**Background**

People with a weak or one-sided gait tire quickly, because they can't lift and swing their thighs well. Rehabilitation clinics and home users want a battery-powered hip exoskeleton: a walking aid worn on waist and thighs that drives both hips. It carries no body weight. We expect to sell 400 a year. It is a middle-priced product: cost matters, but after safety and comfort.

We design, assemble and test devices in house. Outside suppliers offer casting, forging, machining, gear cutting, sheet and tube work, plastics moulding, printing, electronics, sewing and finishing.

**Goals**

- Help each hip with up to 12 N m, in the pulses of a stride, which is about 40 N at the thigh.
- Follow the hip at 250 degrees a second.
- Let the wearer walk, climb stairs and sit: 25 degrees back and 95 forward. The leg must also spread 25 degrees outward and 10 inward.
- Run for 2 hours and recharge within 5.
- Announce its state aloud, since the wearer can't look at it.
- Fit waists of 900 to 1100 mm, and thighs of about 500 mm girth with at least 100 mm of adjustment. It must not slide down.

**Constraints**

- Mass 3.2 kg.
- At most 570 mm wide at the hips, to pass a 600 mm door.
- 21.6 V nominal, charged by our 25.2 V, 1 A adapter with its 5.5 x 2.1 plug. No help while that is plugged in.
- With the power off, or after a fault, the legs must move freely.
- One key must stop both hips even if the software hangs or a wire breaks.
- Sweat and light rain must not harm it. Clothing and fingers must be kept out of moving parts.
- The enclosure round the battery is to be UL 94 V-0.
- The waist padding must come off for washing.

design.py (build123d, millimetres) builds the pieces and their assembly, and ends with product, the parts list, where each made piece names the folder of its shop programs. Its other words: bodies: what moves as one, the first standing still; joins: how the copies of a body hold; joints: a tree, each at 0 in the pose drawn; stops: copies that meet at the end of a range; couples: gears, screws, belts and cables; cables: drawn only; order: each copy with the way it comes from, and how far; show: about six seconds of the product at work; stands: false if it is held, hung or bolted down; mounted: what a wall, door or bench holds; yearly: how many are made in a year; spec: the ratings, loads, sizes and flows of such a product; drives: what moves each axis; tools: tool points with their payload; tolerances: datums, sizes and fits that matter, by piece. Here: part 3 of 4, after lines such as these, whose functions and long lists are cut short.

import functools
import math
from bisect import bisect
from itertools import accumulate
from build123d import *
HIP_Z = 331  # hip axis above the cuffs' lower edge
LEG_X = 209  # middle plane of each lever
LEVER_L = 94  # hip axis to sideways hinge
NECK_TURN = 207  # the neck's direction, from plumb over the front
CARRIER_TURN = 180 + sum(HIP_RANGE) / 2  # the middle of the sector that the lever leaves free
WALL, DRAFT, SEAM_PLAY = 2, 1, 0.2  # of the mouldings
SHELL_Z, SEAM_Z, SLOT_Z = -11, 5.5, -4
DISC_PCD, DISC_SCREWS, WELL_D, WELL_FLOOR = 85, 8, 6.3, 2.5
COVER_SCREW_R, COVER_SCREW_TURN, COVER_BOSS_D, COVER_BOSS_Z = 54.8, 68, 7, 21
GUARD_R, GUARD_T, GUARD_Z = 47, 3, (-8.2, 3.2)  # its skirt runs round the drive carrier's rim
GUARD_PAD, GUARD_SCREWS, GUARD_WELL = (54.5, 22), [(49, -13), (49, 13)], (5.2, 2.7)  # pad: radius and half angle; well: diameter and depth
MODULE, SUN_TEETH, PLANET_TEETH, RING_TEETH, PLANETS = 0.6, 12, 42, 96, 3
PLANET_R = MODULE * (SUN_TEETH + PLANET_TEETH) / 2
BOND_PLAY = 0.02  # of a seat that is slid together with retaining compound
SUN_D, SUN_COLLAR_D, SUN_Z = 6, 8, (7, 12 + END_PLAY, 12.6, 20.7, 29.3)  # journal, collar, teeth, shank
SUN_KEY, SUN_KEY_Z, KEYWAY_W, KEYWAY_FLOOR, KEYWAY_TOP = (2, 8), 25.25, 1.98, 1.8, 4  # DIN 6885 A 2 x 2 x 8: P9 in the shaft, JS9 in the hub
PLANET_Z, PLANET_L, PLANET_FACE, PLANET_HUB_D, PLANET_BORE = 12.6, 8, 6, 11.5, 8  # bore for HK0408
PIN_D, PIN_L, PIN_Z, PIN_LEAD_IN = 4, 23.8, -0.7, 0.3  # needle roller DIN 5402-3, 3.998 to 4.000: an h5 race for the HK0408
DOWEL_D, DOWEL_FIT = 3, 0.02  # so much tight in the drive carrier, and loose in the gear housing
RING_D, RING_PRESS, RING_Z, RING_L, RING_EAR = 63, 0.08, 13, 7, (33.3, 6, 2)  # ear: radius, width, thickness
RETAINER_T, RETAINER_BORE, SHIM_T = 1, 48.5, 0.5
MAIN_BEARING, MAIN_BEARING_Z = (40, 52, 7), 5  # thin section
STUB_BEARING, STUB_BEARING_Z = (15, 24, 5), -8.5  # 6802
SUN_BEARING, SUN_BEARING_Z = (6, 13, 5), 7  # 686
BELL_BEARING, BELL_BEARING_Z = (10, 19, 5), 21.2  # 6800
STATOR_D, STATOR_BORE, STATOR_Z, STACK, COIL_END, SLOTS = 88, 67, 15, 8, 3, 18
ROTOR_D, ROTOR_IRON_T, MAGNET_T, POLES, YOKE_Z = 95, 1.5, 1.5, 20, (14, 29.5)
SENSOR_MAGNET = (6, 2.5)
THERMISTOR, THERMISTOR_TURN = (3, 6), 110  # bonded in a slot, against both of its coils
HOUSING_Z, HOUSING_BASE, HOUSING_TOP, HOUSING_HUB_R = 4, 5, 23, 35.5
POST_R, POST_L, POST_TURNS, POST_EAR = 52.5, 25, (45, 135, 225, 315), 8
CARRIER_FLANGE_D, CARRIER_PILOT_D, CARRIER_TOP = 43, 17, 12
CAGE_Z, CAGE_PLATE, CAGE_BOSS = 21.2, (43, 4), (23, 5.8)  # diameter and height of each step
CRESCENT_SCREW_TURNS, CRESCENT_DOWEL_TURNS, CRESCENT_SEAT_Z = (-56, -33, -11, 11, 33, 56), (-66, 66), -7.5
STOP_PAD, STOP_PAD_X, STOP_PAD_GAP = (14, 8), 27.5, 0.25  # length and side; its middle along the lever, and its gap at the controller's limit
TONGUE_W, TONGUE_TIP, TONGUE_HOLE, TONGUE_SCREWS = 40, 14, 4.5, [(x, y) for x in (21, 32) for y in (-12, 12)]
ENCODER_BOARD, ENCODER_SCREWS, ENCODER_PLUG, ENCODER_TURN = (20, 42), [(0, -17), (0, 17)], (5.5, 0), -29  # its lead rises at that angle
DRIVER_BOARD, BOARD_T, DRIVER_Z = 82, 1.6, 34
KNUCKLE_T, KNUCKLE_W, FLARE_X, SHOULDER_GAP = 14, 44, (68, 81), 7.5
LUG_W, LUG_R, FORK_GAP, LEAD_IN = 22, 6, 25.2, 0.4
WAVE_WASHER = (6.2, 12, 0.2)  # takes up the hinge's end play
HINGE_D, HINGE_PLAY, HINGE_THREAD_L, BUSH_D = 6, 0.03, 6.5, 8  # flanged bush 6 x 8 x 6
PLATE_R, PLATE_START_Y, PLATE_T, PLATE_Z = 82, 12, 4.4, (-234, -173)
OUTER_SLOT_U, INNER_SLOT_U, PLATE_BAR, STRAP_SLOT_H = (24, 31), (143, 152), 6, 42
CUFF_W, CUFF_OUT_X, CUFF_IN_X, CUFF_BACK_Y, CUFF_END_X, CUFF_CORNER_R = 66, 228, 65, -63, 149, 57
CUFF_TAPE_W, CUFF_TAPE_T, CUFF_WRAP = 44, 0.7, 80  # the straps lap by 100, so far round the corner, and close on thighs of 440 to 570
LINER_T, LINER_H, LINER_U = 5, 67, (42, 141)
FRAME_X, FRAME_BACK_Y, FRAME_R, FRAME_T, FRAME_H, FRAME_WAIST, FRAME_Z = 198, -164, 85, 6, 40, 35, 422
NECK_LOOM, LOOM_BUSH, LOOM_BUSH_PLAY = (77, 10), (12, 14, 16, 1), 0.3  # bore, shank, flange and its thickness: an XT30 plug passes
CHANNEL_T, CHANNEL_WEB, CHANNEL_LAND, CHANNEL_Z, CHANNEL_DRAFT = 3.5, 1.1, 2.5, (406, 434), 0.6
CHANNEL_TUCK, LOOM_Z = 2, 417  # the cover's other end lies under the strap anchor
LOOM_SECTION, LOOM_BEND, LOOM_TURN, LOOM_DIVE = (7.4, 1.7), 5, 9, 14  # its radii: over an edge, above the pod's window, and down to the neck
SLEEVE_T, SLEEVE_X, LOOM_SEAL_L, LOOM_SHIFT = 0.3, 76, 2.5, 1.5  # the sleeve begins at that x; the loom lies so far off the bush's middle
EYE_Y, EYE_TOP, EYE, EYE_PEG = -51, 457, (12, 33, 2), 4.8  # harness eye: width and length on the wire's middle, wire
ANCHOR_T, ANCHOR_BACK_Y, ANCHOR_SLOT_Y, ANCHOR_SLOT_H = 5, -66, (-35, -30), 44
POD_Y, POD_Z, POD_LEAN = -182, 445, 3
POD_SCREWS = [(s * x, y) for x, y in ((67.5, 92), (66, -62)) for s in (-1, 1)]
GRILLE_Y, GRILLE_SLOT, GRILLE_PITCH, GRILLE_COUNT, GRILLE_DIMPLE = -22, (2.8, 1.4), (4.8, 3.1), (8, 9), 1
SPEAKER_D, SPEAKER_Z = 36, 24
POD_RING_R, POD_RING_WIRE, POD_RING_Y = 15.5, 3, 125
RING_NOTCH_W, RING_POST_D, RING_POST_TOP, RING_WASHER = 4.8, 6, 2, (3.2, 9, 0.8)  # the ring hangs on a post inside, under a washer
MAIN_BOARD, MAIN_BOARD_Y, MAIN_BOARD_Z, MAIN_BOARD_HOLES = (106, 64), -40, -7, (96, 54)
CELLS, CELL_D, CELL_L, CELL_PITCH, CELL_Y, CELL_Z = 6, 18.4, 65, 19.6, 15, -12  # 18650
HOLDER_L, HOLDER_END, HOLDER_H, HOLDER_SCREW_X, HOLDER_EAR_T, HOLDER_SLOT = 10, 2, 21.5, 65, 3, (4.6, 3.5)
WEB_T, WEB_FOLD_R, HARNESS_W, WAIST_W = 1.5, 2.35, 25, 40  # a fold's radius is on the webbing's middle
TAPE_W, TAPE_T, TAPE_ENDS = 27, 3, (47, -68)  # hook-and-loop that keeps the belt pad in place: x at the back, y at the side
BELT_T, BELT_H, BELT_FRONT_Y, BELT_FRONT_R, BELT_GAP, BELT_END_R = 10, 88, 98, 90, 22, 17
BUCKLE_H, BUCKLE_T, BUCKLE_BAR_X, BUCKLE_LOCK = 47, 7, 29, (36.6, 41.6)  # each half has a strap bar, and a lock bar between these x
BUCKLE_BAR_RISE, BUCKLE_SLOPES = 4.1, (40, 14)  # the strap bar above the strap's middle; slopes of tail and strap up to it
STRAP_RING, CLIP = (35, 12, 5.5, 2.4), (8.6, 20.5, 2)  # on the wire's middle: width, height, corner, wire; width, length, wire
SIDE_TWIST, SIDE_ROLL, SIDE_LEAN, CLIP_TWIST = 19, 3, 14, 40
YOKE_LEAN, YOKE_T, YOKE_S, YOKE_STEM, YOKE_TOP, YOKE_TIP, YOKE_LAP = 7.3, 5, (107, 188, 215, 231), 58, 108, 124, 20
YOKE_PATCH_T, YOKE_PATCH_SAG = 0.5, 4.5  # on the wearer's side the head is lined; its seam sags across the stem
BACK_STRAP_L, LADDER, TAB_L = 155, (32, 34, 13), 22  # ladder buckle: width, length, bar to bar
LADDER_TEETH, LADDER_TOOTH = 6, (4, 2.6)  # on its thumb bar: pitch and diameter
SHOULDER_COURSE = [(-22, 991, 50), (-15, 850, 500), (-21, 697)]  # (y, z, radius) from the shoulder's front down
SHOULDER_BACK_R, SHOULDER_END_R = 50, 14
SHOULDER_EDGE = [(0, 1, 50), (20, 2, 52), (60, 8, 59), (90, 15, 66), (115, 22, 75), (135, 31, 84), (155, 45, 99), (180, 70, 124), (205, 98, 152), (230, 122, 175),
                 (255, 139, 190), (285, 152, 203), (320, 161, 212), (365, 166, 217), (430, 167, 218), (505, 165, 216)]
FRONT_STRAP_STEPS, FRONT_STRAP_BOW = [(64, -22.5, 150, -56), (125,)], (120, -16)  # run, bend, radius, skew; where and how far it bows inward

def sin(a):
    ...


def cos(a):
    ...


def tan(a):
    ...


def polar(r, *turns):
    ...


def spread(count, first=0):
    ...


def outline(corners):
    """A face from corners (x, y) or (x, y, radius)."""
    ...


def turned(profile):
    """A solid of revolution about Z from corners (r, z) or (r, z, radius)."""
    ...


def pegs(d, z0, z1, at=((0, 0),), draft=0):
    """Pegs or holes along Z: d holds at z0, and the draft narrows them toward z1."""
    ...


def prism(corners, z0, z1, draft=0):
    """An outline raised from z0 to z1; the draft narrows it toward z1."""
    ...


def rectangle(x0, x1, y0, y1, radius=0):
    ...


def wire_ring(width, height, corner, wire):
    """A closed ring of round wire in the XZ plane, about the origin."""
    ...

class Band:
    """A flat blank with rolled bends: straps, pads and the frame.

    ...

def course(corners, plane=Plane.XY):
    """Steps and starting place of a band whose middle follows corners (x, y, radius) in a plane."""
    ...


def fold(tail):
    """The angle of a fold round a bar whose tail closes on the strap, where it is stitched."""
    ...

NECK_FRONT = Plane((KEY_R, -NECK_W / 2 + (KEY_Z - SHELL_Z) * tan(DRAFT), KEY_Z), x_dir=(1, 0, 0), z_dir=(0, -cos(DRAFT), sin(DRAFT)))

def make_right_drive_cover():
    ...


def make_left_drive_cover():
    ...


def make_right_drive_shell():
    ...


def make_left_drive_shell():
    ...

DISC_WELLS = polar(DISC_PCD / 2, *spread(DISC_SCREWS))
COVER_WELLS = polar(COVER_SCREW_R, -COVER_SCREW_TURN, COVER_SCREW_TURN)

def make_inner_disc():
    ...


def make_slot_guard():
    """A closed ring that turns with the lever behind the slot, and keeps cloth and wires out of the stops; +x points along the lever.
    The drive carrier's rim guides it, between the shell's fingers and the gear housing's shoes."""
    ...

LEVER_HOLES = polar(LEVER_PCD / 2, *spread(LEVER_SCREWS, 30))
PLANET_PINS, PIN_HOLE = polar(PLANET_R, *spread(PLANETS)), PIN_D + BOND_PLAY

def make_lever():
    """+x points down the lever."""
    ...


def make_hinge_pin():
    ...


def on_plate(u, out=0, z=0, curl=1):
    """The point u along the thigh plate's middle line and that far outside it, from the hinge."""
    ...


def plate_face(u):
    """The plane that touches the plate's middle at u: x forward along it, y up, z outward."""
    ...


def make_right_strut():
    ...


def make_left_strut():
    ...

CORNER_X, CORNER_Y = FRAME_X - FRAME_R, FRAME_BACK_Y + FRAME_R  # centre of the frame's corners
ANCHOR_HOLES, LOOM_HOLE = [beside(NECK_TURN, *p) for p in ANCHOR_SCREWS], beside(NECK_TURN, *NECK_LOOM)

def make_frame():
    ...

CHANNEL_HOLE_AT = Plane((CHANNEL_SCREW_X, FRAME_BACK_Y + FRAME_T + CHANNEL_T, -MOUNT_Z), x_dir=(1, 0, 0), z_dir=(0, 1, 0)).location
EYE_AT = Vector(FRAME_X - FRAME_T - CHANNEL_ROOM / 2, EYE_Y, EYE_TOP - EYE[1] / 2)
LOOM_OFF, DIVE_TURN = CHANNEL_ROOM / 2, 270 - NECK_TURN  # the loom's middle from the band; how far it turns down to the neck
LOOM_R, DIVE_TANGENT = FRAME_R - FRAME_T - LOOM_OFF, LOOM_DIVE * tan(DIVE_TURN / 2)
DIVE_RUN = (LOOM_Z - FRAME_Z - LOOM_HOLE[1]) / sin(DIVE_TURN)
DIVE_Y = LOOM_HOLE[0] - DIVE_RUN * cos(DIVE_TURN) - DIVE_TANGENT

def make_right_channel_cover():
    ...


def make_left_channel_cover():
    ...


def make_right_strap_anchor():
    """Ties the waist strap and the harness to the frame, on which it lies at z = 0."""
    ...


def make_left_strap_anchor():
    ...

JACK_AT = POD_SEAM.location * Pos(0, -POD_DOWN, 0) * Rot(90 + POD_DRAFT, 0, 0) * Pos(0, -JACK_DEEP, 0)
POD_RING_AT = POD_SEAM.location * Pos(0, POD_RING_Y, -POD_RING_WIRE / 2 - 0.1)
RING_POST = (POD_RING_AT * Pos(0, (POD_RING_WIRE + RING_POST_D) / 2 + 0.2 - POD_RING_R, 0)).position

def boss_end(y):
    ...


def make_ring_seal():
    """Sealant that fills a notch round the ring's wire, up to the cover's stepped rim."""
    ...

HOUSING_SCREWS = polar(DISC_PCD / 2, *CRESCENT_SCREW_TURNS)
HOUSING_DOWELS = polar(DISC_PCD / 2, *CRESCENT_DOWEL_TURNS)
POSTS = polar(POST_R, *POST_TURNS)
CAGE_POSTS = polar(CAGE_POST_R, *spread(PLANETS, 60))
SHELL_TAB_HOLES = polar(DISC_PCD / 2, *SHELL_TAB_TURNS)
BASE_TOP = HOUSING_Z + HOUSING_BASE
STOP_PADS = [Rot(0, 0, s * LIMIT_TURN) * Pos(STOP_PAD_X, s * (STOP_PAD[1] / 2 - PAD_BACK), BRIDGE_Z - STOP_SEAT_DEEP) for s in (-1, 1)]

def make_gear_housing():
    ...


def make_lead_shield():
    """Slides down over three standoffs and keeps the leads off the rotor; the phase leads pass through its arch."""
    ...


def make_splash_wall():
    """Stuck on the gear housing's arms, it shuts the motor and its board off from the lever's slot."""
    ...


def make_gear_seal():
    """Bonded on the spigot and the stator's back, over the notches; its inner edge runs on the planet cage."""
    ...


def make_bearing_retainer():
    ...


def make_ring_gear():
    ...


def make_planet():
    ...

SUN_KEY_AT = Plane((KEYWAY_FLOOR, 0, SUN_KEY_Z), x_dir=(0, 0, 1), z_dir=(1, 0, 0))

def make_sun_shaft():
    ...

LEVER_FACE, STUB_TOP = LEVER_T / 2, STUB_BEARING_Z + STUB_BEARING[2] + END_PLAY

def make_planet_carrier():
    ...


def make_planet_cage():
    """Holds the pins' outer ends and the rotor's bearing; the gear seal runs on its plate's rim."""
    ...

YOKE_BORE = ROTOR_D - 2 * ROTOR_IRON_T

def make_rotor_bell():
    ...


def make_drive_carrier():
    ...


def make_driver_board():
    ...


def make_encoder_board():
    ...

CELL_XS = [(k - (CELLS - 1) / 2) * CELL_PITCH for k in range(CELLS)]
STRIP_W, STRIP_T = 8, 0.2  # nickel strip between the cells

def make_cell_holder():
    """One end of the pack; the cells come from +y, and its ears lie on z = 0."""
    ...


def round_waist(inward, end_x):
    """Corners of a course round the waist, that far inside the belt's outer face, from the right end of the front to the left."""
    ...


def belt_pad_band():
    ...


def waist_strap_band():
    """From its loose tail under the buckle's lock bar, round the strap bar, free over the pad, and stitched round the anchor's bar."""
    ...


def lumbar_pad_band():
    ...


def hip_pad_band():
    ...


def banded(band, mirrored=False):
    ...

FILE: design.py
def make_belt_tape():
    """Runs round the corner on the channel cover; it only keeps the pad in place, which comes off for washing."""
    (x, _, _), (_, y, radius) = round_waist(-TAPE_T / 2, 0)[1:3]
    steps, at = course([(x, TAPE_ENDS[1]), (x, y, radius), (TAPE_ENDS[0], y)])
    return banded(Band(TAPE_T, steps, TAPE_W, at, corners=(2, 2)))


def make_belt_pad():
    return banded(belt_pad_band())


def make_waist_strap():
    return banded(waist_strap_band())


def make_lumbar_pad():
    return banded(lumbar_pad_band())


def make_right_hip_pad():
    return banded(hip_pad_band())


def make_left_hip_pad():
    return banded(hip_pad_band(), mirrored=True)


# ---------------------------------------------------------------- cuff; its origin is under the hinge, at the plate's middle
def round_bar(u, way):
    """Corners of a strap that passes outward through the plate beside the edge at u, and turns that way along it."""
    out = PLATE_T / 2 + WEB_T + 0.2
    return [(*tuple(on_plate(u - way * 1.6, side * out))[:2], WEB_FOLD_R) for side in (-1, 1)]


CUFF_SIDE_X, CUFF_REAR_Y = CUFF_OUT_X - LEG_X - 0.8, CUFF_BACK_Y - WEB_T - 2 * CUFF_TAPE_T  # of the outer strap's middle
CUFF_SHOULDER = [(18, CUFF_W), (10, 62), (5, 55), (2, 47), (0, CUFF_TAPE_W)]  # the inner strap's width, so far before its tongue


def cuff_edges(run, narrow, tongue=False):
    """A strap is as wide as its slot up to that length of that run, and then widens."""
    def rows(band):
        start, root = band.runs[run]["s0"] + narrow, band.runs[-2]["s1"]
        end = [*[(root - s, w) for s, w in CUFF_SHOULDER], (band.length, CUFF_TAPE_W)] if tongue else [(band.length, CUFF_W)]
        return [(s, -w / 2, w / 2) for s, w in ((0, WAIST_W), (start, WAIST_W), (start + 18, CUFF_W), *end)]
    return rows


def outer_thigh_strap_band():
    x = CUFF_SIDE_X
    steps, at = course([(x - 1.7, -14), (x - 1.7, -1, 6), (-5.2, 4, 4), *round_bar(OUTER_SLOT_U[0], -1), (x, 14, 30), (x, CUFF_REAR_Y, CUFF_CORNER_R), (CUFF_END_X - LEG_X, CUFF_REAR_Y)])
    return Band(WEB_T, steps, cuff_edges(4, 2), at, corners=(0, 17))


def inner_thigh_strap_band():
    """Its tongue goes on inside the outer strap."""
    x, tip = CUFF_IN_X - LEG_X + 0.8, tuple(on_plate(INNER_SLOT_U[1] + 22, 3.4))[:2]
    steps, at = course([tuple(on_plate(INNER_SLOT_U[1] + 34, -0.5))[:2], *round_bar(INNER_SLOT_U[1], 1), (*tip, 20),
                        (x, 68, 28), (x, CUFF_BACK_Y, 72), (CUFF_SIDE_X - CUFF_CORNER_R, CUFF_BACK_Y)])
    tongue = [(steps[-1][0], -CUFF_WRAP, CUFF_CORNER_R + CUFF_REAR_Y - CUFF_BACK_Y), (4,)]
    return Band(WEB_T, steps[:-1] + tongue, cuff_edges(2, 12, True), at, corners=(0, 3))


def cuff_fastener(layer):
    """The loop field inside the outer strap (layer 0), or the hooks on the inner strap's tongue (1)."""
    inward, start = WEB_T / 2 + (layer + 0.5) * CUFF_TAPE_T, CUFF_END_X - LEG_X + 2
    steps = [(CUFF_SIDE_X - CUFF_CORNER_R - start, 1 - CUFF_WRAP, CUFF_CORNER_R - inward), (1.5,)]
    return banded(Band(CUFF_TAPE_T, steps, CUFF_TAPE_W, Plane((start, CUFF_REAR_Y + inward, 0), x_dir=(1, 0, 0), z_dir=(0, -1, 0))))


def thigh_liner_band():
    inward, flat = -(PLATE_T + LINER_T) / 2, 7
    u0, u1 = LINER_U[0] + flat, LINER_U[1] - flat
    start = plate_face(u0)
    at = Plane(on_plate(u0, inward) - start.x_dir * flat, x_dir=start.x_dir, z_dir=start.z_dir)
    return Band(LINER_T, [(flat, -math.degrees((u1 - u0) / PLATE_R), PLATE_R + inward), (flat,)], LINER_H, at, corners=(6, 6))


def make_outer_thigh_strap():
    return banded(outer_thigh_strap_band())


def make_inner_thigh_strap():
    return banded(inner_thigh_strap_band())


def make_thigh_liner():
    return banded(thigh_liner_band())


# ---------------------------------------------------------------- harness. On a strap, x runs up it and z points away from the wearer.
POD_AT = Location((0, POD_Y, POD_Z), (90, 0, 0))
STRAP_TAIL = 45


def hung(hook, wire, clip_twist, play):
    """The clip's middle, and the lower bar of the strap ring, above the top of a wire eye."""
    clip = hook + Vector(0, 0, CLIP[1] / 2 - (wire + CLIP[2]) / 2 - play)
    return Location(clip, (0, 0, clip_twist)), clip + Vector(0, 0, CLIP[1] / 2 - (STRAP_RING[3] + CLIP[2]) / 2 - play)


BACK_CLIP_AT, BACK_HOOK = hung((POD_AT * POD_RING_AT * Pos(0, POD_RING_R, 0)).position, POD_RING_WIRE, 90, 0.03)

SIDE_CLIP_AT, SIDE_HOOK = hung(Vector(EYE_AT.X, EYE_Y, EYE_TOP), EYE[2], CLIP_TWIST, 0.12)
BACK_RING_AT = Pos(BACK_HOOK) * Pos(0, 0, STRAP_RING[1] / 2)
SIDE_RING_AT = Pos(SIDE_HOOK) * Rot(0, 0, -SIDE_TWIST) * Rot(0, -SIDE_ROLL, 0) * Pos(0, 0, STRAP_RING[1] / 2)


def leaving(ring, lean, side):
    """Where a strap leaves the upper bar of its ring, leaning forward; it lies on that side (in y) of the bar."""
    slack = WEB_FOLD_R - (WEB_T + STRAP_RING[3]) / 2 - 0.02
    return ring * Pos(0, 0, STRAP_RING[1] / 2) * Rot(-lean, 0, 0) * Plane((0, side * WEB_FOLD_R, slack), x_dir=(0, 0, 1), z_dir=(0, side, 0)).location


BACK_STRAP_AT, FRONT_STRAP_AT = leaving(BACK_RING_AT, YOKE_LEAN, -1), leaving(SIDE_RING_AT, SIDE_LEAN, 1)
YOKE_AT = BACK_STRAP_AT * Pos(0, 0, -1.5 * WEB_T - YOKE_T)  # the core's face toward the wearer


def adjusting_strap(steps, edges=HARNESS_W):
    """Folded and stitched round its ring, and through its ladder buckle at the top."""
    return Band(WEB_T, [(STRAP_TAIL, -fold(STRAP_TAIL), WEB_FOLD_R), *steps[:-1], (steps[-1][0], fold(30), WEB_FOLD_R), (30,)], edges, base=1)


def back_strap_band():
    return adjusting_strap([(BACK_STRAP_L,)])


def front_strap_band():
    def bowed(band):
        low, high = band.runs[1]["s0"], band.runs[-2]["s1"]
        middle = [(0, 0), (low + 5, 0), (low + FRONT_STRAP_BOW[0], FRONT_STRAP_BOW[1]), (high - 30, 0), (band.length, 0)]
        return [(s, y - HARNESS_W / 2, y + HARNESS_W / 2) for s, y in middle]
    return adjusting_strap(FRONT_STRAP_STEPS, bowed)


def buckle_tab_band():
    return Band(WEB_T, [(TAB_L, fold(TAB_L), WEB_FOLD_R), (TAB_L,)], HARNESS_W, Plane((LADDER[2] + TAB_L, 0, 0), x_dir=(-1, 0, 0), z_dir=(0, 0, 1)))


SHOULDER_AT = (YOKE_AT * Pos(YOKE_S[3] - YOKE_LAP, 0, YOKE_T / 2)).position


def shoulder_pad_band():
    rise = SHOULDER_COURSE[0][1] - SHOULDER_AT.Z
    corners = [(0, 0), (rise * tan(YOKE_LEAN), rise, SHOULDER_BACK_R), *[(y - SHOULDER_AT.Y, z - SHOULDER_AT.Z, *r) for y, z, *r in SHOULDER_COURSE]]
    steps, at = course(corners, Plane.YZ)
    return Band(YOKE_T, steps, SHOULDER_EDGE, at, corners=(0, SHOULDER_END_R))


def make_back_strap():
    return banded(back_strap_band())


def make_right_front_strap():
    return banded(front_strap_band())


def make_left_front_strap():
    with BuildPart() as strap:
        add(mirror(make_right_front_strap(), Plane.XZ, mode=Mode.PRIVATE))
    return strap.part


def make_buckle_tab():
    return banded(buckle_tab_band())


def make_right_shoulder_pad():
    return banded(shoulder_pad_band())


def make_left_shoulder_pad():
    return banded(shoulder_pad_band(), mirrored=True)


def yoke_corners(top):
    """The T of the yoke, up to that height."""
    low, neck, tip, high = YOKE_S
    half = [(low, YOKE_STEM / 2, 18), (neck, YOKE_STEM / 2, 2), (neck + 12, YOKE_TOP / 2, 25)]
    half += [(tip + 1, YOKE_TIP / 2 + 3, 11), (high, YOKE_TOP / 2 + 2, 5)] if top == high else [(top, YOKE_TOP / 2 + 7)]
    return [(x, -y, *r) for x, y, *r in half] + half[::-1]


def make_yoke_facing():
    with BuildPart() as facing:
        extrude(outline(yoke_corners(YOKE_S[3])), amount=WEB_T)
    return facing.part


def make_yoke_patch():
    neck = YOKE_S[1]
    with BuildPart() as patch:
        with BuildSketch():
            add(outline([(neck, y) if x == neck else (x, y, *r) for x, y, *r in yoke_corners(YOKE_S[3])[1:-1]]))
            with BuildLine():
                ThreePointArc((neck, -YOKE_STEM / 2), (neck - YOKE_PATCH_SAG, 0), (neck, YOKE_STEM / 2))
                Line((neck, YOKE_STEM / 2), (neck, -YOKE_STEM / 2))
            make_face()
        extrude(amount=YOKE_PATCH_T)
    return patch.part


def make_yoke_core():
    with BuildPart() as core:  # the shoulder pads go on from its top between the facings
        extrude(outline(yoke_corners(YOKE_S[3] - YOKE_LAP)), amount=YOKE_T)
    return core.part


# ---------------------------------------------------------------- bought parts
HEADS = {"ISO4762": {2.5: (4.5, 2.5, 2), 3: (5.5, 3, 2.5)}, "ISO7380": {2.5: (4.7, 1.5, 1.5), 3: (5.7, 1.65, 2), 4: (7.6, 2.2, 2.5)},
         "ISO10642": {3: (6.72, 1.86, 2), 4: (8.96, 2.48, 2.5)}, "TAPPING": {2.9: (5.5, 2.4, 0)}}  # head's diameter and height, key


def screw(standard, d, length):
    head, high, key = HEADS[standard][d]
    tip = [(0, -length), (0.1 * d, -length), (d / 2, 0.8 * d - length)] if standard == "TAPPING" else [(0, -length), (0.38 * d, -length), (d / 2, 0.12 * d - length)]
    top = {"ISO4762": [(d / 2, 0), (head / 2, 0), (head / 2, high, 0.3), (0, high)], "ISO10642": [(d / 2, -high), (head / 2, 0), (0, 0)]}.get(
        standard, [(d / 2, 0), (head / 2, 0), (head / 2, 0.2 * high), (0.36 * head, 0.85 * high, 0.6 * high), (0.22 * head, high), (0, high)])
    with BuildPart() as part:
        add(turned(tip + top))
        with BuildSketch(Plane.XY.offset(top[-1][1])):
            if key:
                RegularPolygon(key / 2, 6, major_radius=False)
            else:
                Rectangle(2.8, 0.7)
                Rectangle(0.7, 2.8)
        extrude(amount=-0.6 * high, mode=Mode.SUBTRACT)
    return part.part


def sleeve(bore, outer, z0, z1, edge=0):
    """Washers, shims, inserts, pins, magnets and pads."""
    with BuildPart() as part:
        add(pegs(outer, z0, z1))
        if edge:
            chamfer(part.edges().filter_by(GeomType.CIRCLE), edge)
        if bore:
            add(pegs(bore, z0, z1), mode=Mode.SUBTRACT)
    return part.part


def bearing_rings(size):
    """Inner ring, and outer ring with its seals."""
    bore, outer, wide = size
    inner = bore + 0.32 * (outer - bore)
    lip, seal = (outer - 0.3 * (outer - bore)) / 2, inner / 2 + 0.03
    with BuildPart() as race:
        add(turned([(bore / 2 + 0.3, 0), (inner / 2, 0), (inner / 2, wide), (bore / 2 + 0.3, wide), (bore / 2, wide - 0.3), (bore / 2, 0.3)]))
    with BuildPart() as ring:
        add(turned([(seal, 0.3), (lip, 0.3), (lip, 0), (outer / 2 - 0.3, 0), (outer / 2, 0.3), (outer / 2, wide - 0.3), (outer / 2 - 0.3, wide), (lip, wide), (lip, wide - 0.3), (seal, wide - 0.3)]))
    return race.part, ring.part


COIL_R, TOOTH_W = (STATOR_BORE / 2 + 3, STATOR_D / 2 - 1.3), 5
THERMISTOR_R, THERMISTOR_Z = (TOOTH_W / 2 + COIL_END + THERMISTOR[0] / 2 + BOND_PLAY) / sin(180 / SLOTS), STATOR_Z + (STACK - THERMISTOR[1]) / 2


def make_stator_stack():
    with BuildPart() as stack:
        with BuildSketch():
            Circle(STATOR_D / 2)
            Circle(COIL_R[1] + 0.4, mode=Mode.SUBTRACT)
            with PolarLocations(STATOR_D / 2, SLOTS, 180 / SLOTS):
                Rectangle(4, 2.4, mode=Mode.SUBTRACT)
            with PolarLocations((COIL_R[0] + COIL_R[1]) / 2, SLOTS):
                Rectangle(COIL_R[1] - COIL_R[0] + 1.4, TOOTH_W)
            Circle(COIL_R[0] - 0.4)
            Circle(STATOR_BORE / 2, mode=Mode.SUBTRACT)
        extrude(amount=STACK)
    return stack.part


def make_stator_coils():
    with BuildPart() as coils:
        for turn in spread(SLOTS):
            with BuildSketch(Plane.YZ.rotated((0, 0, turn)).offset(COIL_R[0])):
                with Locations((0, STACK / 2)):
                    RectangleRounded(TOOTH_W + 2 * COIL_END, STACK + 2 * COIL_END, COIL_END)
                    Rectangle(TOOTH_W, STACK, mode=Mode.SUBTRACT)
            extrude(amount=COIL_R[1] - COIL_R[0] - 0.1)
        add(turned(rectangle(COIL_R[0] + 2, COIL_R[0] + 3.6, -COIL_END - 0.6, 0.6 - COIL_END)))  # the links between the coils
    return coils.part


def make_magnet_ring():
    with BuildPart() as ring:
        with BuildSketch(Plane.XY.offset(STATOR_Z - 0.5)):
            Circle(YOKE_BORE / 2 + 0.5)
            Circle(YOKE_BORE / 2 - MAGNET_T, mode=Mode.SUBTRACT)
            with PolarLocations(YOKE_BORE / 2, POLES):
                Rectangle(5, 2, mode=Mode.SUBTRACT)
        extrude(amount=STACK + 1)
        add(turned(rectangle(YOKE_BORE / 2, ROTOR_D / 2, *YOKE_Z)))
    return ring.part


def make_standoff():
    with BuildPart() as post:
        with BuildSketch():
            RegularPolygon(2.75, 6, major_radius=False, rotation=30)
        extrude(amount=POST_L)
        add(pegs(3, 0, -HOUSING_BASE))
        add(pegs(3, POST_L, POST_L - 6), mode=Mode.SUBTRACT)
    return post.part


def make_hinge_bush():
    with BuildPart() as bush:
        add(turned([(HINGE_D / 2, -5), (BUSH_D / 2 - 0.3, -5), (BUSH_D / 2, -4.5), (BUSH_D / 2, 0), (6, 0), (6, 1), (HINGE_D / 2 + 0.3, 1), (HINGE_D / 2, 0.7)]))
    return bush.part


def make_loom_bush():
    """Its flange lies on z = 0; the loom turns over its far mouth."""
    bore, shank, flange, thick = LOOM_BUSH
    with BuildPart() as bush:
        add(turned([(bore / 2, -FRAME_T, 0.8), (shank / 2, -FRAME_T), (shank / 2, 0), (flange / 2, 0), (flange / 2, thick), (bore / 2, thick, 0.8)]))
    return bush.part


def make_loom_seal():
    """Sealant in the bush, round the wires: it keeps water from the drive's plugs, and a pull from their crimps."""
    with BuildPart() as seal:
        with BuildSketch():
            Circle(LOOM_BUSH[0] / 2)
            with Locations((LOOM_SHIFT, 0)):
                SlotOverall(*LOOM_SECTION, rotation=90, mode=Mode.SUBTRACT)
        extrude(amount=-LOOM_SEAL_L)
    return seal.part


@functools.cache
def make_right_loom_sleeve():
    """Flat on the band's inner face, round its corner, and down under the strap anchor to the bush."""
    x, z = CORNER_X + LOOM_R, LOOM_Z - FRAME_Z
    corner, dive = Axis((CORNER_X, CORNER_Y, 0), (0, 0, 1)), Axis((x, DIVE_Y, z - LOOM_DIVE), (-1, 0, 0))
    with BuildPart() as sleeve:
        with BuildSketch(Plane((CORNER_X, CORNER_Y - LOOM_R, z), x_dir=(0, 0, 1), z_dir=(1, 0, 0)), mode=Mode.PRIVATE) as section:
            SlotOverall(*(size + 2 * SLEEVE_T for size in LOOM_SECTION))
            SlotOverall(*LOOM_SECTION, mode=Mode.SUBTRACT)
        at_back = section.sketch.face()
        at_side = at_back.rotate(corner, 90)
        at_dive = at_side.translate((0, DIVE_Y - CORNER_Y, 0))
        extrude(at_back, amount=SLEEVE_X - CORNER_X)
        revolve(at_back, corner, 90)
        extrude(at_side, amount=DIVE_Y - CORNER_Y)
        revolve(at_dive, dive, DIVE_TURN)
        extrude(at_dive.rotate(dive, DIVE_TURN), amount=DIVE_RUN - DIVE_TANGENT - LOOM_SHIFT - LOOM_BEND)
    return sleeve.part


def make_left_loom_sleeve():
    with BuildPart() as sleeve:
        add(mirror(make_right_loom_sleeve(), Plane.YZ, mode=Mode.PRIVATE))
    return sleeve.part


def make_stop_pad():
    with BuildPart() as pad:
        Box(*STOP_PAD, STOP_PAD[1], align=(Align.CENTER, Align.CENTER, Align.MIN))
    return pad.part


def make_parallel_key():
    with BuildPart() as key:
        with BuildSketch():
            SlotOverall(SUN_KEY[1], SUN_KEY[0])
        extrude(amount=SUN_KEY[0])
        chamfer(key.edges().group_by(Axis.Z)[0] + key.edges().group_by(Axis.Z)[-1], 0.2)
    return key.part


def make_wave_washer():
    """Three waves, at their working height."""
    bore, outer, thick = WAVE_WASHER
    wave = (FORK_GAP / 2 - LUG_W / 2 - 1 - thick) / 2
    rims = [Edge.make_spline([(*polar(d / 2, a)[0], wave + wave * cos(3 * a)) for a in spread(36)], periodic=True) for d in (bore, outer)]
    with BuildPart() as washer:
        extrude(Face.make_surface_from_curves(*rims), amount=thick, dir=(0, 0, 1))
    return washer.part


def hex_nut(flats, bore, high):
    with BuildPart() as nut:
        with BuildSketch():
            RegularPolygon(flats / 2, 6, major_radius=False)
            Circle(bore / 2, mode=Mode.SUBTRACT)
        extrude(amount=high)
    return nut.part


def make_charge_socket():
    with BuildPart() as socket:
        add(turned([(0, -13), (3.25, -13), (3.25, -8), (4, -8), (4, 0), (5, 0), (5, 2, 0.4), (2.9, 2), (2.9, -7), (1, -7), (1, 1), (0, 1)]))
    return socket.part


def make_pod_ring():
    with BuildPart() as ring:
        Torus(POD_RING_R, POD_RING_WIRE / 2)
    return ring.part


def make_cell():
    with BuildPart() as cell:
        r = CELL_D / 2
        add(turned([(0, 0), (r - 0.4, 0), (r, 0.5), (r, CELL_L - 1.7), (r - 0.4, CELL_L - 1.2), (3.3, CELL_L - 1.2), (3.3, CELL_L), (0, CELL_L)]))
    return cell.part


def patch(long, wide, thick):
    """Strips and tapes, lying on z = 0."""
    with BuildPart() as part:
        with BuildSketch():
            RectangleRounded(long, wide, 2)
        extrude(amount=thick)
    return part.part


PROTECTION_BOARD = (50, 60)


def make_protection_board():
    with BuildPart() as board:
        add(patch(*PROTECTION_BOARD, 1.6))
        with Locations((0, -12, 1.6)):
            with GridLocations(11, 13, 4, 2):
                Box(7, 9, 2.3, align=(Align.CENTER, Align.CENTER, Align.MIN))
        with Locations((0, 25, 1.6)):
            Box(18, 6, 4, align=(Align.CENTER, Align.CENTER, Align.MIN))  # socket of the balance leads
    return board.part


def make_ladder_buckle():
    """Its strap bar crosses the origin, above the strap; the tab's bar is further along x."""
    wide, long, pitch = LADDER
    with BuildPart() as buckle:
        with BuildSketch(Plane.XY.offset(-0.5)):
            add(outline(rectangle(pitch + 4 - long, pitch + 4, -wide / 2, wide / 2, 3)))
            Rectangle(3 * long, HARNESS_W + 1, mode=Mode.SUBTRACT)
        extrude(amount=7.5)
        with Locations((0, 0, WEB_FOLD_R), (pitch, 0, WEB_FOLD_R)):
            Cylinder(WEB_FOLD_R - WEB_T / 2 - 0.02, HARNESS_W + 2, rotation=(90, 0, 0))
        add(prism(rectangle(pitch + 4.5 - long, pitch + 10 - long, -wide / 2 + 2, wide / 2 - 2), 4.6, 7))  # thumb bar
        add(pegs(LADDER_TOOTH[1], 4.6, 6.4, [(pitch + 10 - long, (k - (LADDER_TEETH - 1) / 2) * LADDER_TOOTH[0]) for k in range(LADDER_TEETH)]))
        with BuildSketch(Plane.XY.offset(5.7)):  # arched bridge
            with BuildLine():
                ThreePointArc((4, -wide / 2 + 2), (8.5, 0), (4, wide / 2 - 2))
            trace(line_width=2)
        extrude(amount=1.3)
    return buckle.part


def buckle_end(way):
    """The end of a buckle half: two cheeks, the strap bar, and the lock bar against which the strap's pull pinches its tail."""
    near, far = (way * x for x in BUCKLE_LOCK)
    with BuildPart() as end:
        with Locations((way * BUCKLE_BAR_X, 0, BUCKLE_BAR_RISE - WEB_T / 2)):
            Cylinder(WEB_FOLD_R - WEB_T / 2 - 0.02, WAIST_W + 2, rotation=(90, 0, 0))
        add(prism(rectangle(near, far - way * 0.2, -WAIST_W / 2 - 1, WAIST_W / 2 + 1), WEB_T + 0.05, BUCKLE_T))
        for s in (-1, 1):
            add(prism(rectangle(way * (BUCKLE_BAR_X - 7), far, s * (WAIST_W + 1) / 2, s * BUCKLE_H / 2, 1.2), 0, BUCKLE_T))
    return end.part


def make_buckle_socket():
    """It lies on z = 0 with its strap toward +x."""
    half = [(-21.5, 15), (-21.5, BUCKLE_H / 2 - 4, 1), (-16, 13, 10), (-2, 9, 14), (13, BUCKLE_H / 2, 6), (BUCKLE_BAR_X - 3.5, BUCKLE_H / 2)]
    with BuildPart() as socket:
        add(prism([(x, -y, *r) for x, y, *r in half] + half[::-1], 0, BUCKLE_T))
        add(prism([(3, 0, 2), (23, -17, 1.5), (23, 17, 1.5)], 0, BUCKLE_T), mode=Mode.SUBTRACT)
        add(prism(rectangle(-19, -3, -3.5, 3.5, 1.5), 0, BUCKLE_T), mode=Mode.SUBTRACT)
        add(prism(rectangle(-23, 6, -BUCKLE_H, BUCKLE_H), 1.5, BUCKLE_T - 1.5), mode=Mode.SUBTRACT)
        add(buckle_end(1))
    return socket.part


def make_buckle_plug():
    with BuildPart() as plug:
        add(buckle_end(-1))
        add(prism(rectangle(3.5 - BUCKLE_BAR_X, -21.6, -BUCKLE_H / 2, BUCKLE_H / 2), 0, BUCKLE_T))
        for s in (-1, 1):  # prongs
            add(prism([(-23, s * 15), (-8, s * 18, 25), (5.8, s * 13), (5.8, s * 17), (-8, s * 21.5, 25), (-23, s * 19)], 1.5, BUCKLE_T - 1.5))
    return plug.part


# Needle bearing, loudspeaker and push button, from their data sheets
NEEDLE_BEARING_BORE = 4  # shaft diameter, inside the needles
NEEDLE_BEARING_OD = 8  # outside diameter, once pressed in
NEEDLE_BEARING_L = 8  # width
NEEDLE_BEARING_NEEDLE = 1.5  # needle diameter
NEEDLE_BEARING_N = 8  # needles
NEEDLE_BEARING_WALL = 0.5  # cup wall


def make_needle_bearing_cup():
    with BuildPart() as cup:
        Cylinder(NEEDLE_BEARING_OD / 2, NEEDLE_BEARING_L)
        fillet(cup.edges().filter_by(GeomType.CIRCLE), 0.8 * NEEDLE_BEARING_WALL)  # drawn and rolled over
        Cylinder(NEEDLE_BEARING_OD / 2 - NEEDLE_BEARING_WALL, NEEDLE_BEARING_L - 2 * NEEDLE_BEARING_WALL, mode=Mode.SUBTRACT)
        Cylinder(NEEDLE_BEARING_BORE / 2 + 0.2 * NEEDLE_BEARING_NEEDLE, NEEDLE_BEARING_L, mode=Mode.SUBTRACT)  # the lips keep the cage in
    return Pos(0, 0, NEEDLE_BEARING_L / 2) * cup.part


def make_needle_bearing_needles():
    middle, room = (NEEDLE_BEARING_BORE + NEEDLE_BEARING_NEEDLE) / 2, NEEDLE_BEARING_L - 2 * NEEDLE_BEARING_WALL
    with BuildPart() as needles:
        Cylinder(middle + 0.25 * NEEDLE_BEARING_NEEDLE, room - 0.2)  # the cage
        Cylinder(middle - 0.2 * NEEDLE_BEARING_NEEDLE, room, mode=Mode.SUBTRACT)
        with PolarLocations(middle, NEEDLE_BEARING_N):
            Cylinder(NEEDLE_BEARING_NEEDLE / 2 - 0.01, room - 0.4 * NEEDLE_BEARING_NEEDLE - 0.6)
    return Pos(0, 0, NEEDLE_BEARING_L / 2) * needles.part


SPEAKER_H = 5.5  # depth over all
SPEAKER_RIM = 2.4  # width of the gasket on the rim
SPEAKER_RIM_H = 0.7  # gasket thickness
SPEAKER_TRAY = 3  # basket depth, rim to floor
SPEAKER_FLOOR = 29  # diameter of the basket's floor
SPEAKER_CUP = 16  # magnet cup diameter
SPEAKER_VENT = 3  # vents in the floor


def make_speaker_basket():
    a, b, g = SPEAKER_D / 2 - SPEAKER_RIM - 0.8, SPEAKER_FLOOR / 2, -SPEAKER_RIM_H
    with BuildPart() as basket:
        with BuildSketch(Plane.XZ):  # 0.5 mm sheet, pressed to a tray with a flat rim
            with BuildLine():
                Polyline((0, -SPEAKER_TRAY), (b, -SPEAKER_TRAY), (a, g), (SPEAKER_D / 2, g), (SPEAKER_D / 2, g - 0.5), (a + 0.5, g - 0.5), (b + 0.4, -SPEAKER_TRAY - 0.5), (0, -SPEAKER_TRAY - 0.5), close=True)
            make_face()
        revolve(axis=Axis.Z)
        with PolarLocations((SPEAKER_CUP + SPEAKER_FLOOR) / 4, 6):
            Cylinder(SPEAKER_VENT / 2, 100, mode=Mode.SUBTRACT)
        with Locations((0, 0, -SPEAKER_H)):
            Cylinder(SPEAKER_CUP / 2, SPEAKER_H - SPEAKER_TRAY, align=(Align.CENTER, Align.CENTER, Align.MIN))  # the magnet in its cup
        fillet(basket.edges().group_by(Axis.Z)[0], 0.5)
    return basket.part


def make_speaker_cone():
    a, g, c = SPEAKER_D / 2 - SPEAKER_RIM, -SPEAKER_RIM_H, SPEAKER_CUP * 0.36
    roll, low = 0.07 * SPEAKER_D, -SPEAKER_TRAY + 0.6
    with BuildPart() as cone:
        with BuildSketch(Plane.XZ):  # rim, roll, cone and dome: one curve drawn twice, 0.25 mm apart
            with BuildLine():
                for up in (0, 0.25):
                    Line((a - 0.02, g + up), (a - 0.8, g + up))
                    ThreePointArc((a - 0.8, g + up), (a - 0.8 - roll / 2, g + up + 0.1 * roll), (a - 0.8 - roll, g + up))
                    Line((a - 0.8 - roll, g + up), (c, low + up))
                    ThreePointArc((c, low + up), (c / 2, low + up + 0.19 * c), (0, low + up + 0.25 * c))
                Line((a - 0.02, g), (a - 0.02, g + 0.25))
                Line((0, low + 0.25 * c), (0, low + 0.25 * c + 0.25))
            make_face()
        revolve(axis=Axis.Z)
    return cone.part


def make_speaker_gasket():
    with BuildPart() as gasket:
        Cylinder(SPEAKER_D / 2, SPEAKER_RIM_H, align=(Align.CENTER, Align.CENTER, Align.MAX))
        Cylinder(SPEAKER_D / 2 - SPEAKER_RIM, SPEAKER_RIM_H, align=(Align.CENTER, Align.CENTER, Align.MAX), mode=Mode.SUBTRACT)
    return gasket.part


def make_speaker_terminals():
    wide = (SPEAKER_FLOOR - SPEAKER_CUP) / 2 - 0.6
    with BuildPart() as terminals:
        with Locations((0, -(SPEAKER_FLOOR + SPEAKER_CUP) / 4, -SPEAKER_TRAY - 0.5)):
            Box(SPEAKER_CUP * 0.38, wide, 0.6, align=(Align.CENTER, Align.CENTER, Align.MAX))
        with Locations((-SPEAKER_CUP * 0.1, -(SPEAKER_FLOOR + SPEAKER_CUP) / 4, -SPEAKER_TRAY - 1.1), (SPEAKER_CUP * 0.1, -(SPEAKER_FLOOR + SPEAKER_CUP) / 4, -SPEAKER_TRAY - 1.1)):
            Cylinder(min(wide, SPEAKER_CUP * 0.2) * 0.4, 0.2, align=(Align.CENTER, Align.CENTER, Align.MAX))  # solder
    return terminals.part


PANEL_PUSH_BUTTON_BARREL = 12  # barrel thread, major diameter
PANEL_PUSH_BUTTON_HEAD = 14  # head diameter
PANEL_PUSH_BUTTON_HEAD_H = 1.5  # head height
PANEL_PUSH_BUTTON_BUTTON = 9  # button diameter
PANEL_PUSH_BUTTON_RAISE = 0.3  # how far the button stands above the head
PANEL_PUSH_BUTTON_TRAVEL = 1.5  # button travel
PANEL_PUSH_BUTTON_THREAD_L = 12  # threaded length behind the panel's front
PANEL_PUSH_BUTTON_DEPTH = 18  # depth behind the panel's front, without the tabs
PANEL_PUSH_BUTTON_TABS = [[-3, 0], [0, 0], [3, 0]]  # tabs' places, x and y: normally open, common, normally closed
PANEL_PUSH_BUTTON_TAB_L = 5  # tab length
PANEL_PUSH_BUTTON_NUT = 14  # nut across flats
PANEL_PUSH_BUTTON_PANEL = 2  # panel thickness for which the nut is drawn
PANEL_PUSH_BUTTON_RING = []  # diameter of the light ring, on lit sizes


def make_panel_push_button_body():
    with BuildPart() as body:
        with Locations((0, 0, PANEL_PUSH_BUTTON_HEAD_H / 2)):
            Cylinder(PANEL_PUSH_BUTTON_HEAD / 2, PANEL_PUSH_BUTTON_HEAD_H)
        chamfer(body.edges().sort_by(Axis.Z)[-1], 0.8)
        with Locations((0, 0, -PANEL_PUSH_BUTTON_THREAD_L / 2)):
            Cylinder(PANEL_PUSH_BUTTON_BARREL / 2, PANEL_PUSH_BUTTON_THREAD_L)
        with Locations((0, 0, -PANEL_PUSH_BUTTON_DEPTH / 2)):
            Cylinder(PANEL_PUSH_BUTTON_BARREL / 2 - 1, PANEL_PUSH_BUTTON_DEPTH)  # plastic switch block
        with Locations(*[(x, y, -PANEL_PUSH_BUTTON_DEPTH - PANEL_PUSH_BUTTON_TAB_L / 2) for x, y in PANEL_PUSH_BUTTON_TABS]):
            Box(0.5, 2.2 if PANEL_PUSH_BUTTON_BARREL < 14 else 2.8, PANEL_PUSH_BUTTON_TAB_L)
        with Locations(*[Location((x, y, -PANEL_PUSH_BUTTON_DEPTH - PANEL_PUSH_BUTTON_TAB_L + 2), (0, 90, 0)) for x, y in PANEL_PUSH_BUTTON_TABS]):
            Cylinder(0.6, 1, mode=Mode.SUBTRACT)
        for ring in PANEL_PUSH_BUTTON_RING:  # light ring round the button
            with Locations((0, 0, PANEL_PUSH_BUTTON_HEAD_H)):
                Cylinder(ring / 2, 0.5, mode=Mode.SUBTRACT)
        with Locations((0, 0, PANEL_PUSH_BUTTON_HEAD_H - 2.6 - PANEL_PUSH_BUTTON_TRAVEL)):
            Cylinder(PANEL_PUSH_BUTTON_BUTTON / 2 + 0.1, 9, align=(Align.CENTER, Align.CENTER, Align.MIN), mode=Mode.SUBTRACT)
    return body.part


def make_panel_push_button_button():
    with BuildPart() as button:
        with Locations((0, 0, PANEL_PUSH_BUTTON_HEAD_H - 2.5)):
            Cylinder(PANEL_PUSH_BUTTON_BUTTON / 2, 2.5 + PANEL_PUSH_BUTTON_RAISE, align=(Align.CENTER, Align.CENTER, Align.MIN))
        fillet(button.edges().sort_by(Axis.Z)[-1], 0.25)
    return button.part


def make_panel_push_button_nut():
    with BuildPart() as nut:
        with BuildSketch(Plane.XY.offset(-PANEL_PUSH_BUTTON_PANEL)):
            RegularPolygon(PANEL_PUSH_BUTTON_NUT / 2, 6, major_radius=False)
            Circle(PANEL_PUSH_BUTTON_BARREL / 2 + 0.04, mode=Mode.SUBTRACT)
        extrude(amount=-3)
    return nut.part


# ---------------------------------------------------------------- places; of each pair the right one comes first
SIDES = {"right": 1, "left": -1}
HINGE_Z = HIP_Z - LEVER_L
FLIP = Rot(180, 0, 0)


def both(place):
    """A place on the right, and its twin on the left, where x and z are mirrored."""
    right, twin = Plane(place), lambda v: Vector(-v.X, v.Y, v.Z)
    return [right.location, Plane(twin(right.origin), x_dir=twin(right.x_dir), z_dir=twin(right.z_dir)).location]


def drives(turn):
    return both(Plane((LEG_X, 0, HIP_Z), x_dir=(0, sin(turn), -cos(turn)), z_dir=(1, 0, 0)).location)


def at(bases, z, points=((0, 0),), turn=Location()):
    return [base * Pos(x, y, z) * turn for base in bases for x, y in points]


CARRIERS, NECKS, LEVERS, POD = drives(CARRIER_TURN), drives(NECK_TURN), drives(0), [POD_AT]
RING_TURNS = [side * CARRIER_TURN for side in SIDES.values()]  # of each ring gear, seen from its lever
SUNS = [lever * Rot(0, 0, math.remainder(180 - turn * RING_TEETH, 360) / SUN_TEETH) for lever, turn in zip(LEVERS, RING_TURNS)]
PLANET_PLACES = [p for lever, turn in zip(LEVERS, RING_TURNS) for a in spread(PLANETS)
                 for p in at([lever * Rot(0, 0, a)], PLANET_Z, [(PLANET_R, 0)], Rot(0, 0, turn * RING_TEETH / PLANET_TEETH))]
KEYS = both(NECKS[0] * NECK_FRONT.location)
HINGES = [Pos(side * LEG_X, 0, HINGE_Z) for side in SIDES.values()]
HINGE_ENDS = [hinge * Rot(s * 90, 0, 0) for hinge in HINGES for s in (-1, 1)]
CUFFS = [hinge * Pos(0, 0, sum(PLATE_Z) / 2) * Rot(0, turn, 0) for hinge, turn in zip(HINGES, (0, 180))]
FRAME_AT, SHOULDERS_AT = Pos(0, 0, FRAME_Z), Pos(SHOULDER_AT)
BELT_TAPES, WAIST_STRAPS = ([Pos(0, 0, z) * Rot(0, turn, 0) for turn in (0, 180)] for z in (sum(CHANNEL_Z) / 2, FRAME_Z))
LOOM_BUSHES = both(NECKS[0] * Pos(*NECK_LOOM, SHELL_Z))
ANCHORS = both(Plane((FRAME_X - FRAME_T, 0, FRAME_Z), x_dir=(0, 1, 0), z_dir=(1, 0, 0)).location)
ANCHOR_SCREW_PLACES = [p for side in (0, 1) for x, y in ANCHOR_HOLES for p in both(ANCHORS[0] * Pos(x, y, -ANCHOR_T) * FLIP)[side:side + 1]]
BUCKLE_AT = Plane((0, BELT_FRONT_Y + WEB_T, FRAME_Z), x_dir=(-1, 0, 0), z_dir=(0, 1, 0)).location
FRONT_STRAPS = both(FRONT_STRAP_AT)
LADDERS = [*both(FRONT_STRAP_AT * front_strap_band().station(-2)), BACK_STRAP_AT * back_strap_band().station(-2)]
CELL_ENDS = (CELL_Y, CELL_Y + CELL_L)
CELL_PLACES = [POD_AT * Pos(x, CELL_ENDS[k % 2], CELL_Z) * Rot(90 if k % 2 else -90, 0, 0) for k, x in enumerate(CELL_XS)]
LINKS = [POD_AT * Pos(x + CELL_PITCH / 2, CELL_ENDS[1 - k % 2], CELL_Z) * Rot(90 if k % 2 else -90, 0, 0) for k, x in enumerate(CELL_XS[:-1])]
PACK_TABS = at(POD, CELL_Z, [(CELL_XS[0], CELL_Y), (CELL_XS[-1], CELL_Y)], Rot(90, 0, 0))
PROTECTION_AT = POD_AT * Pos(0, CELL_Y + CELL_L / 2, CELL_Z + HOLDER_H / 2)
MAIN_BOARD_AT = POD_AT * Pos(0, MAIN_BOARD_Y, MAIN_BOARD_Z)
SPEAKER_AT, JACK_PLACE = POD_AT * Pos(0, GRILLE_Y, SPEAKER_Z), POD_AT * JACK_AT
RING_POST_AT = POD_AT * Pos(RING_POST) * Pos(0, 0, RING_POST_TOP)
POD_BOSSES = [POD_AT * Pos(x, y, boss_end(y)) for x, y in POD_SCREWS]

if __name__ == "__main__":
    main_inner, main_outer = bearing_rings(MAIN_BEARING)
    stub_inner, stub_outer = bearing_rings(STUB_BEARING)
    sun_inner, sun_outer = bearing_rings(SUN_BEARING)
    bell_inner, bell_outer = bearing_rings(BELL_BEARING)
    drive_carrier, gear_housing, retainer, ring_gear = make_drive_carrier(), make_gear_housing(), make_bearing_retainer(), make_ring_gear()
    planet_carrier, planet_cage, planet, sun_shaft, rotor_bell = make_planet_carrier(), make_planet_cage(), make_planet(), make_sun_shaft(), make_rotor_bell()
    stack, coils, magnet_ring, needle_cup, needles = make_stator_stack(), make_stator_coils(), make_magnet_ring(), make_needle_bearing_cup(), make_needle_bearing_needles()
    driver_board, encoder_board, standoff, inner_disc = make_driver_board(), make_encoder_board(), make_standoff(), make_inner_disc()
    splash_wall, gear_seal, ring_seal, stop_pad = make_splash_wall(), make_gear_seal(), make_ring_seal(), make_stop_pad()
    lever, slot_guard, hinge_pin, hinge_bush = make_lever(), make_slot_guard(), make_hinge_pin(), make_hinge_bush()
    outer_strap, inner_strap, liner, facing, buckle_tab = make_outer_thigh_strap(), make_inner_thigh_strap(), make_thigh_liner(), make_yoke_facing(), make_buckle_tab()
    key_body, key_button, key_nut = make_panel_push_button_body(), make_panel_push_button_button(), make_panel_push_button_nut()
    ladder, cell, cell_holder = make_ladder_buckle(), make_cell(), make_cell_holder()
    eye, clip, strap_ring = wire_ring(EYE[0], EYE[1], EYE[0], EYE[2]), wire_ring(CLIP[0], CLIP[1], CLIP[0], CLIP[2]), wire_ring(*STRAP_RING)

    planet_pin, dowel, magnet = sleeve(0, PIN_D, 0, PIN_L, 0.3), sleeve(0, DOWEL_D, 0, 10, 0.3), sleeve(0, SENSOR_MAGNET[0], 0, SENSOR_MAGNET[1], 0.15)
    planet_shim, sun_shim, washer = sleeve(PIN_D + 0.05, 8, 0, SHIM_T), sleeve(SUN_D + 0.05, 12, 0, SHIM_T), sleeve(4.3, 9, 0, 0.8)
    small_insert, large_insert, wave_washer = sleeve(3, 4, -6, 0), sleeve(4, 5, -6, 0), make_wave_washer()
    waist_strap, belt_tape, cuff_loop, cuff_tape = make_waist_strap(), make_belt_tape(), cuff_fastener(0), cuff_fastener(1)
    lead_shield, loom_bush, loom_seal, sun_key = make_lead_shield(), make_loom_bush(), make_loom_seal(), make_parallel_key()
    thermistor = sleeve(0, THERMISTOR[0], 0, THERMISTOR[1], 0.5)
    link, pack_tab = patch(CELL_PITCH + STRIP_W, STRIP_W, STRIP_T), patch(STRIP_W + 2, STRIP_W, STRIP_T)
    cage_screw, lever_screw, crescent_screw, cover_screw = screw("ISO10642", 3, 20), screw("ISO10642", 4, 14), screw("ISO4762", 3, 16), screw("ISO4762", 3, 40)
    small_screw, board_screw, case_screw = screw("ISO7380", 2.5, 8), screw("ISO7380", 3, 6), screw("ISO7380", 3, 8)
    hinge_screw, frame_screw, tapping_screw = screw("ISO7380", 4, 6), screw("ISO7380", 4, 12), screw("TAPPING", 2.9, 9.5)
    tongue_screw, holder_screw = screw("ISO10642", 4, 12), screw("TAPPING", 2.9, 13)

    assembly = Compound(children=[
        FRAME_AT * make_frame(),  # Frame-1
        *[p * loom_bush for p in LOOM_BUSHES],  # Loom bush
        *[p * loom_seal for p in LOOM_BUSHES],  # Loom seal
        FRAME_AT * make_right_loom_sleeve(),  # Right loom sleeve-1
        FRAME_AT * make_left_loom_sleeve(),  # Left loom sleeve-1
        FRAME_AT * make_right_channel_cover(),  # Right channel cover-1
        FRAME_AT * make_left_channel_cover(),  # Left channel cover-1
        *[p * case_screw for p in both(FRAME_AT * CHANNEL_HOLE_AT)],  # Channel screw
        ANCHORS[0] * make_right_strap_anchor(),  # Right strap anchor-1
        ANCHORS[1] * make_left_strap_anchor(),  # Left strap anchor-1
        *[p * tongue_screw for p in ANCHOR_SCREW_PLACES],  # Anchor screw
        NECKS[0] * make_right_drive_shell(),  # Right drive shell-1
        NECKS[1] * make_left_drive_shell(),  # Left drive shell-1
        *[p * small_screw for p in at(CARRIERS, SHELL_Z - WALL, SHELL_TAB_HOLES, FLIP)],  # Shell screw
        NECKS[0] * make_right_drive_cover(),  # Right drive cover-1
        NECKS[1] * make_left_drive_cover(),  # Left drive cover-1
        *[p * inner_disc for p in CARRIERS],  # Inner disc
        *[p * case_screw for p in at(CARRIERS, SHELL_Z - WELL_FLOOR, DISC_WELLS, FLIP)],  # Disc screw
        *[p * cover_screw for p in at(CARRIERS, SHELL_Z - WELL_FLOOR, COVER_WELLS, FLIP)],  # Cover screw
        *[p * small_insert for p in at(CARRIERS, COVER_BOSS_Z, COVER_WELLS, FLIP)],  # Cover insert
        *[p * key_body for p in KEYS],  # Key body
        *[p * key_button for p in KEYS],  # Key button
        *[p * key_nut for p in at(KEYS, PANEL_PUSH_BUTTON_PANEL - WALL)],  # Key nut
        *[p * drive_carrier for p in CARRIERS],  # Drive carrier
        *[p * tongue_screw for p in at(CARRIERS, SHELL_Z - FRAME_T, TONGUE_SCREWS, FLIP)],  # Tongue screw
        *[carrier * p * stop_pad for carrier in CARRIERS for p in STOP_PADS],  # Stop pad
        *[p * dowel for p in at(CARRIERS, HOUSING_Z - 5.5, HOUSING_DOWELS)],  # Housing dowel
        *[p * crescent_screw for p in at(CARRIERS, CRESCENT_SEAT_Z, HOUSING_SCREWS, FLIP)],  # Housing screw
        *[p * gear_housing for p in CARRIERS],  # Gear housing
        *[p * retainer for p in at(CARRIERS, RING_Z - RETAINER_T)],  # Bearing retainer
        *[p * ring_gear for p in at(CARRIERS, RING_Z)],  # Ring gear
        *[p * splash_wall for p in at(CARRIERS, BASE_TOP)],  # Splash wall
        *[p * gear_seal for p in at(CARRIERS, HOUSING_TOP)],  # Gear seal
        *[p * stack for p in at(CARRIERS, STATOR_Z)],  # Stator stack
        *[p * coils for p in at(CARRIERS, STATOR_Z)],  # Stator coils
        *[p * thermistor for p in at(CARRIERS, THERMISTOR_Z, polar(THERMISTOR_R, THERMISTOR_TURN))],  # Winding thermistor
        *[p * standoff for p in at(CARRIERS, BASE_TOP, POSTS)],  # Standoff
        *[p * lead_shield for p in CARRIERS],  # Lead shield
        *[p * driver_board for p in at(CARRIERS, DRIVER_Z)],  # Driver board
        *[p * board_screw for p in at(CARRIERS, DRIVER_Z + BOARD_T, POSTS)],  # Driver board screw
        *[p * encoder_board for p in at(CARRIERS, SHELL_Z - BOARD_T)],  # Encoder board
        *[p * small_screw for p in at(CARRIERS, SHELL_Z - BOARD_T, ENCODER_SCREWS, FLIP)],  # Encoder screw
        *[p * main_outer for p in at(LEVERS, MAIN_BEARING_Z)],  # Output bearing outer ring
        *[p * main_inner for p in at(LEVERS, MAIN_BEARING_Z)],  # Output bearing inner ring
        *[p * stub_outer for p in at(LEVERS, STUB_BEARING_Z)],  # Stub bearing outer ring
        *[p * stub_inner for p in at(LEVERS, STUB_BEARING_Z)],  # Stub bearing inner ring
        *[p * sun_outer for p in at(LEVERS, SUN_BEARING_Z)],  # Sun bearing outer ring
        *[p * sun_inner for p in at(LEVERS, SUN_BEARING_Z)],  # Sun bearing inner ring
        *[p * bell_outer for p in at(LEVERS, BELL_BEARING_Z)],  # Bell bearing outer ring
        *[p * bell_inner for p in at(LEVERS, BELL_BEARING_Z)],  # Bell bearing inner ring
        *[p * planet_carrier for p in LEVERS],  # Planet carrier
        *[p * magnet for p in at(LEVERS, STUB_BEARING_Z)],  # Output sensor magnet
        *[p * planet_pin for p in at(LEVERS, PIN_Z, PLANET_PINS)],  # Planet pin
        *[p * planet_shim for p in at(LEVERS, CARRIER_TOP, PLANET_PINS)],  # Inner shim
        *[p * planet_shim for p in at(LEVERS, CAGE_Z - SHIM_T, PLANET_PINS)],  # Outer shim
        *[p * planet for p in PLANET_PLACES],  # Planet
        *[p * needle_cup for p in PLANET_PLACES],  # Needle bearing cup
        *[p * needles for p in PLANET_PLACES],  # Needle bearing needles
        *[p * planet_cage for p in LEVERS],  # Planet cage
        *[p * cage_screw for p in at(LEVERS, CAGE_Z + CAGE_PLATE[1], CAGE_POSTS)],  # Cage screw
        *[p * sun_shaft for p in SUNS],  # Sun shaft
        *[p * sun_shim for p in at(LEVERS, SUN_Z[3])],  # Sun shim
        *[p * SUN_KEY_AT.location * sun_key for p in SUNS],  # Sun key
        *[p * rotor_bell for p in SUNS],  # Rotor bell
        *[p * magnet_ring for p in LEVERS],  # Rotor magnet ring
        *[p * magnet for p in at(LEVERS, SUN_Z[4])],  # Rotor sensor magnet
        *[p * lever for p in LEVERS],  # Lever
        *[p * lever_screw for p in at(LEVERS, -LEVER_FACE, LEVER_HOLES, FLIP)],  # Lever screw
        *[p * slot_guard for p in LEVERS],  # Slot guard
        *[p * small_screw for p in at(LEVERS, GUARD_Z[0] + GUARD_WELL[1], GUARD_SCREWS, FLIP)],  # Guard screw
        *[p * hinge_bush for p in at(HINGE_ENDS, LUG_W / 2)],  # Hinge bush
        *[p * wave_washer for p in at(HINGE_ENDS, LUG_W / 2 + 1)],  # Wave washer
        *[p * hinge_pin for p in HINGE_ENDS[::2]],  # Hinge pin
        *[p * washer for p in at(HINGE_ENDS, KNUCKLE_W / 2)],  # Hinge washer
        *[p * hinge_screw for p in at(HINGE_ENDS, KNUCKLE_W / 2 + 0.8)],  # Hinge screw
        HINGES[0] * make_right_strut(),  # Right strut-1
        HINGES[1] * make_left_strut(),  # Left strut-1
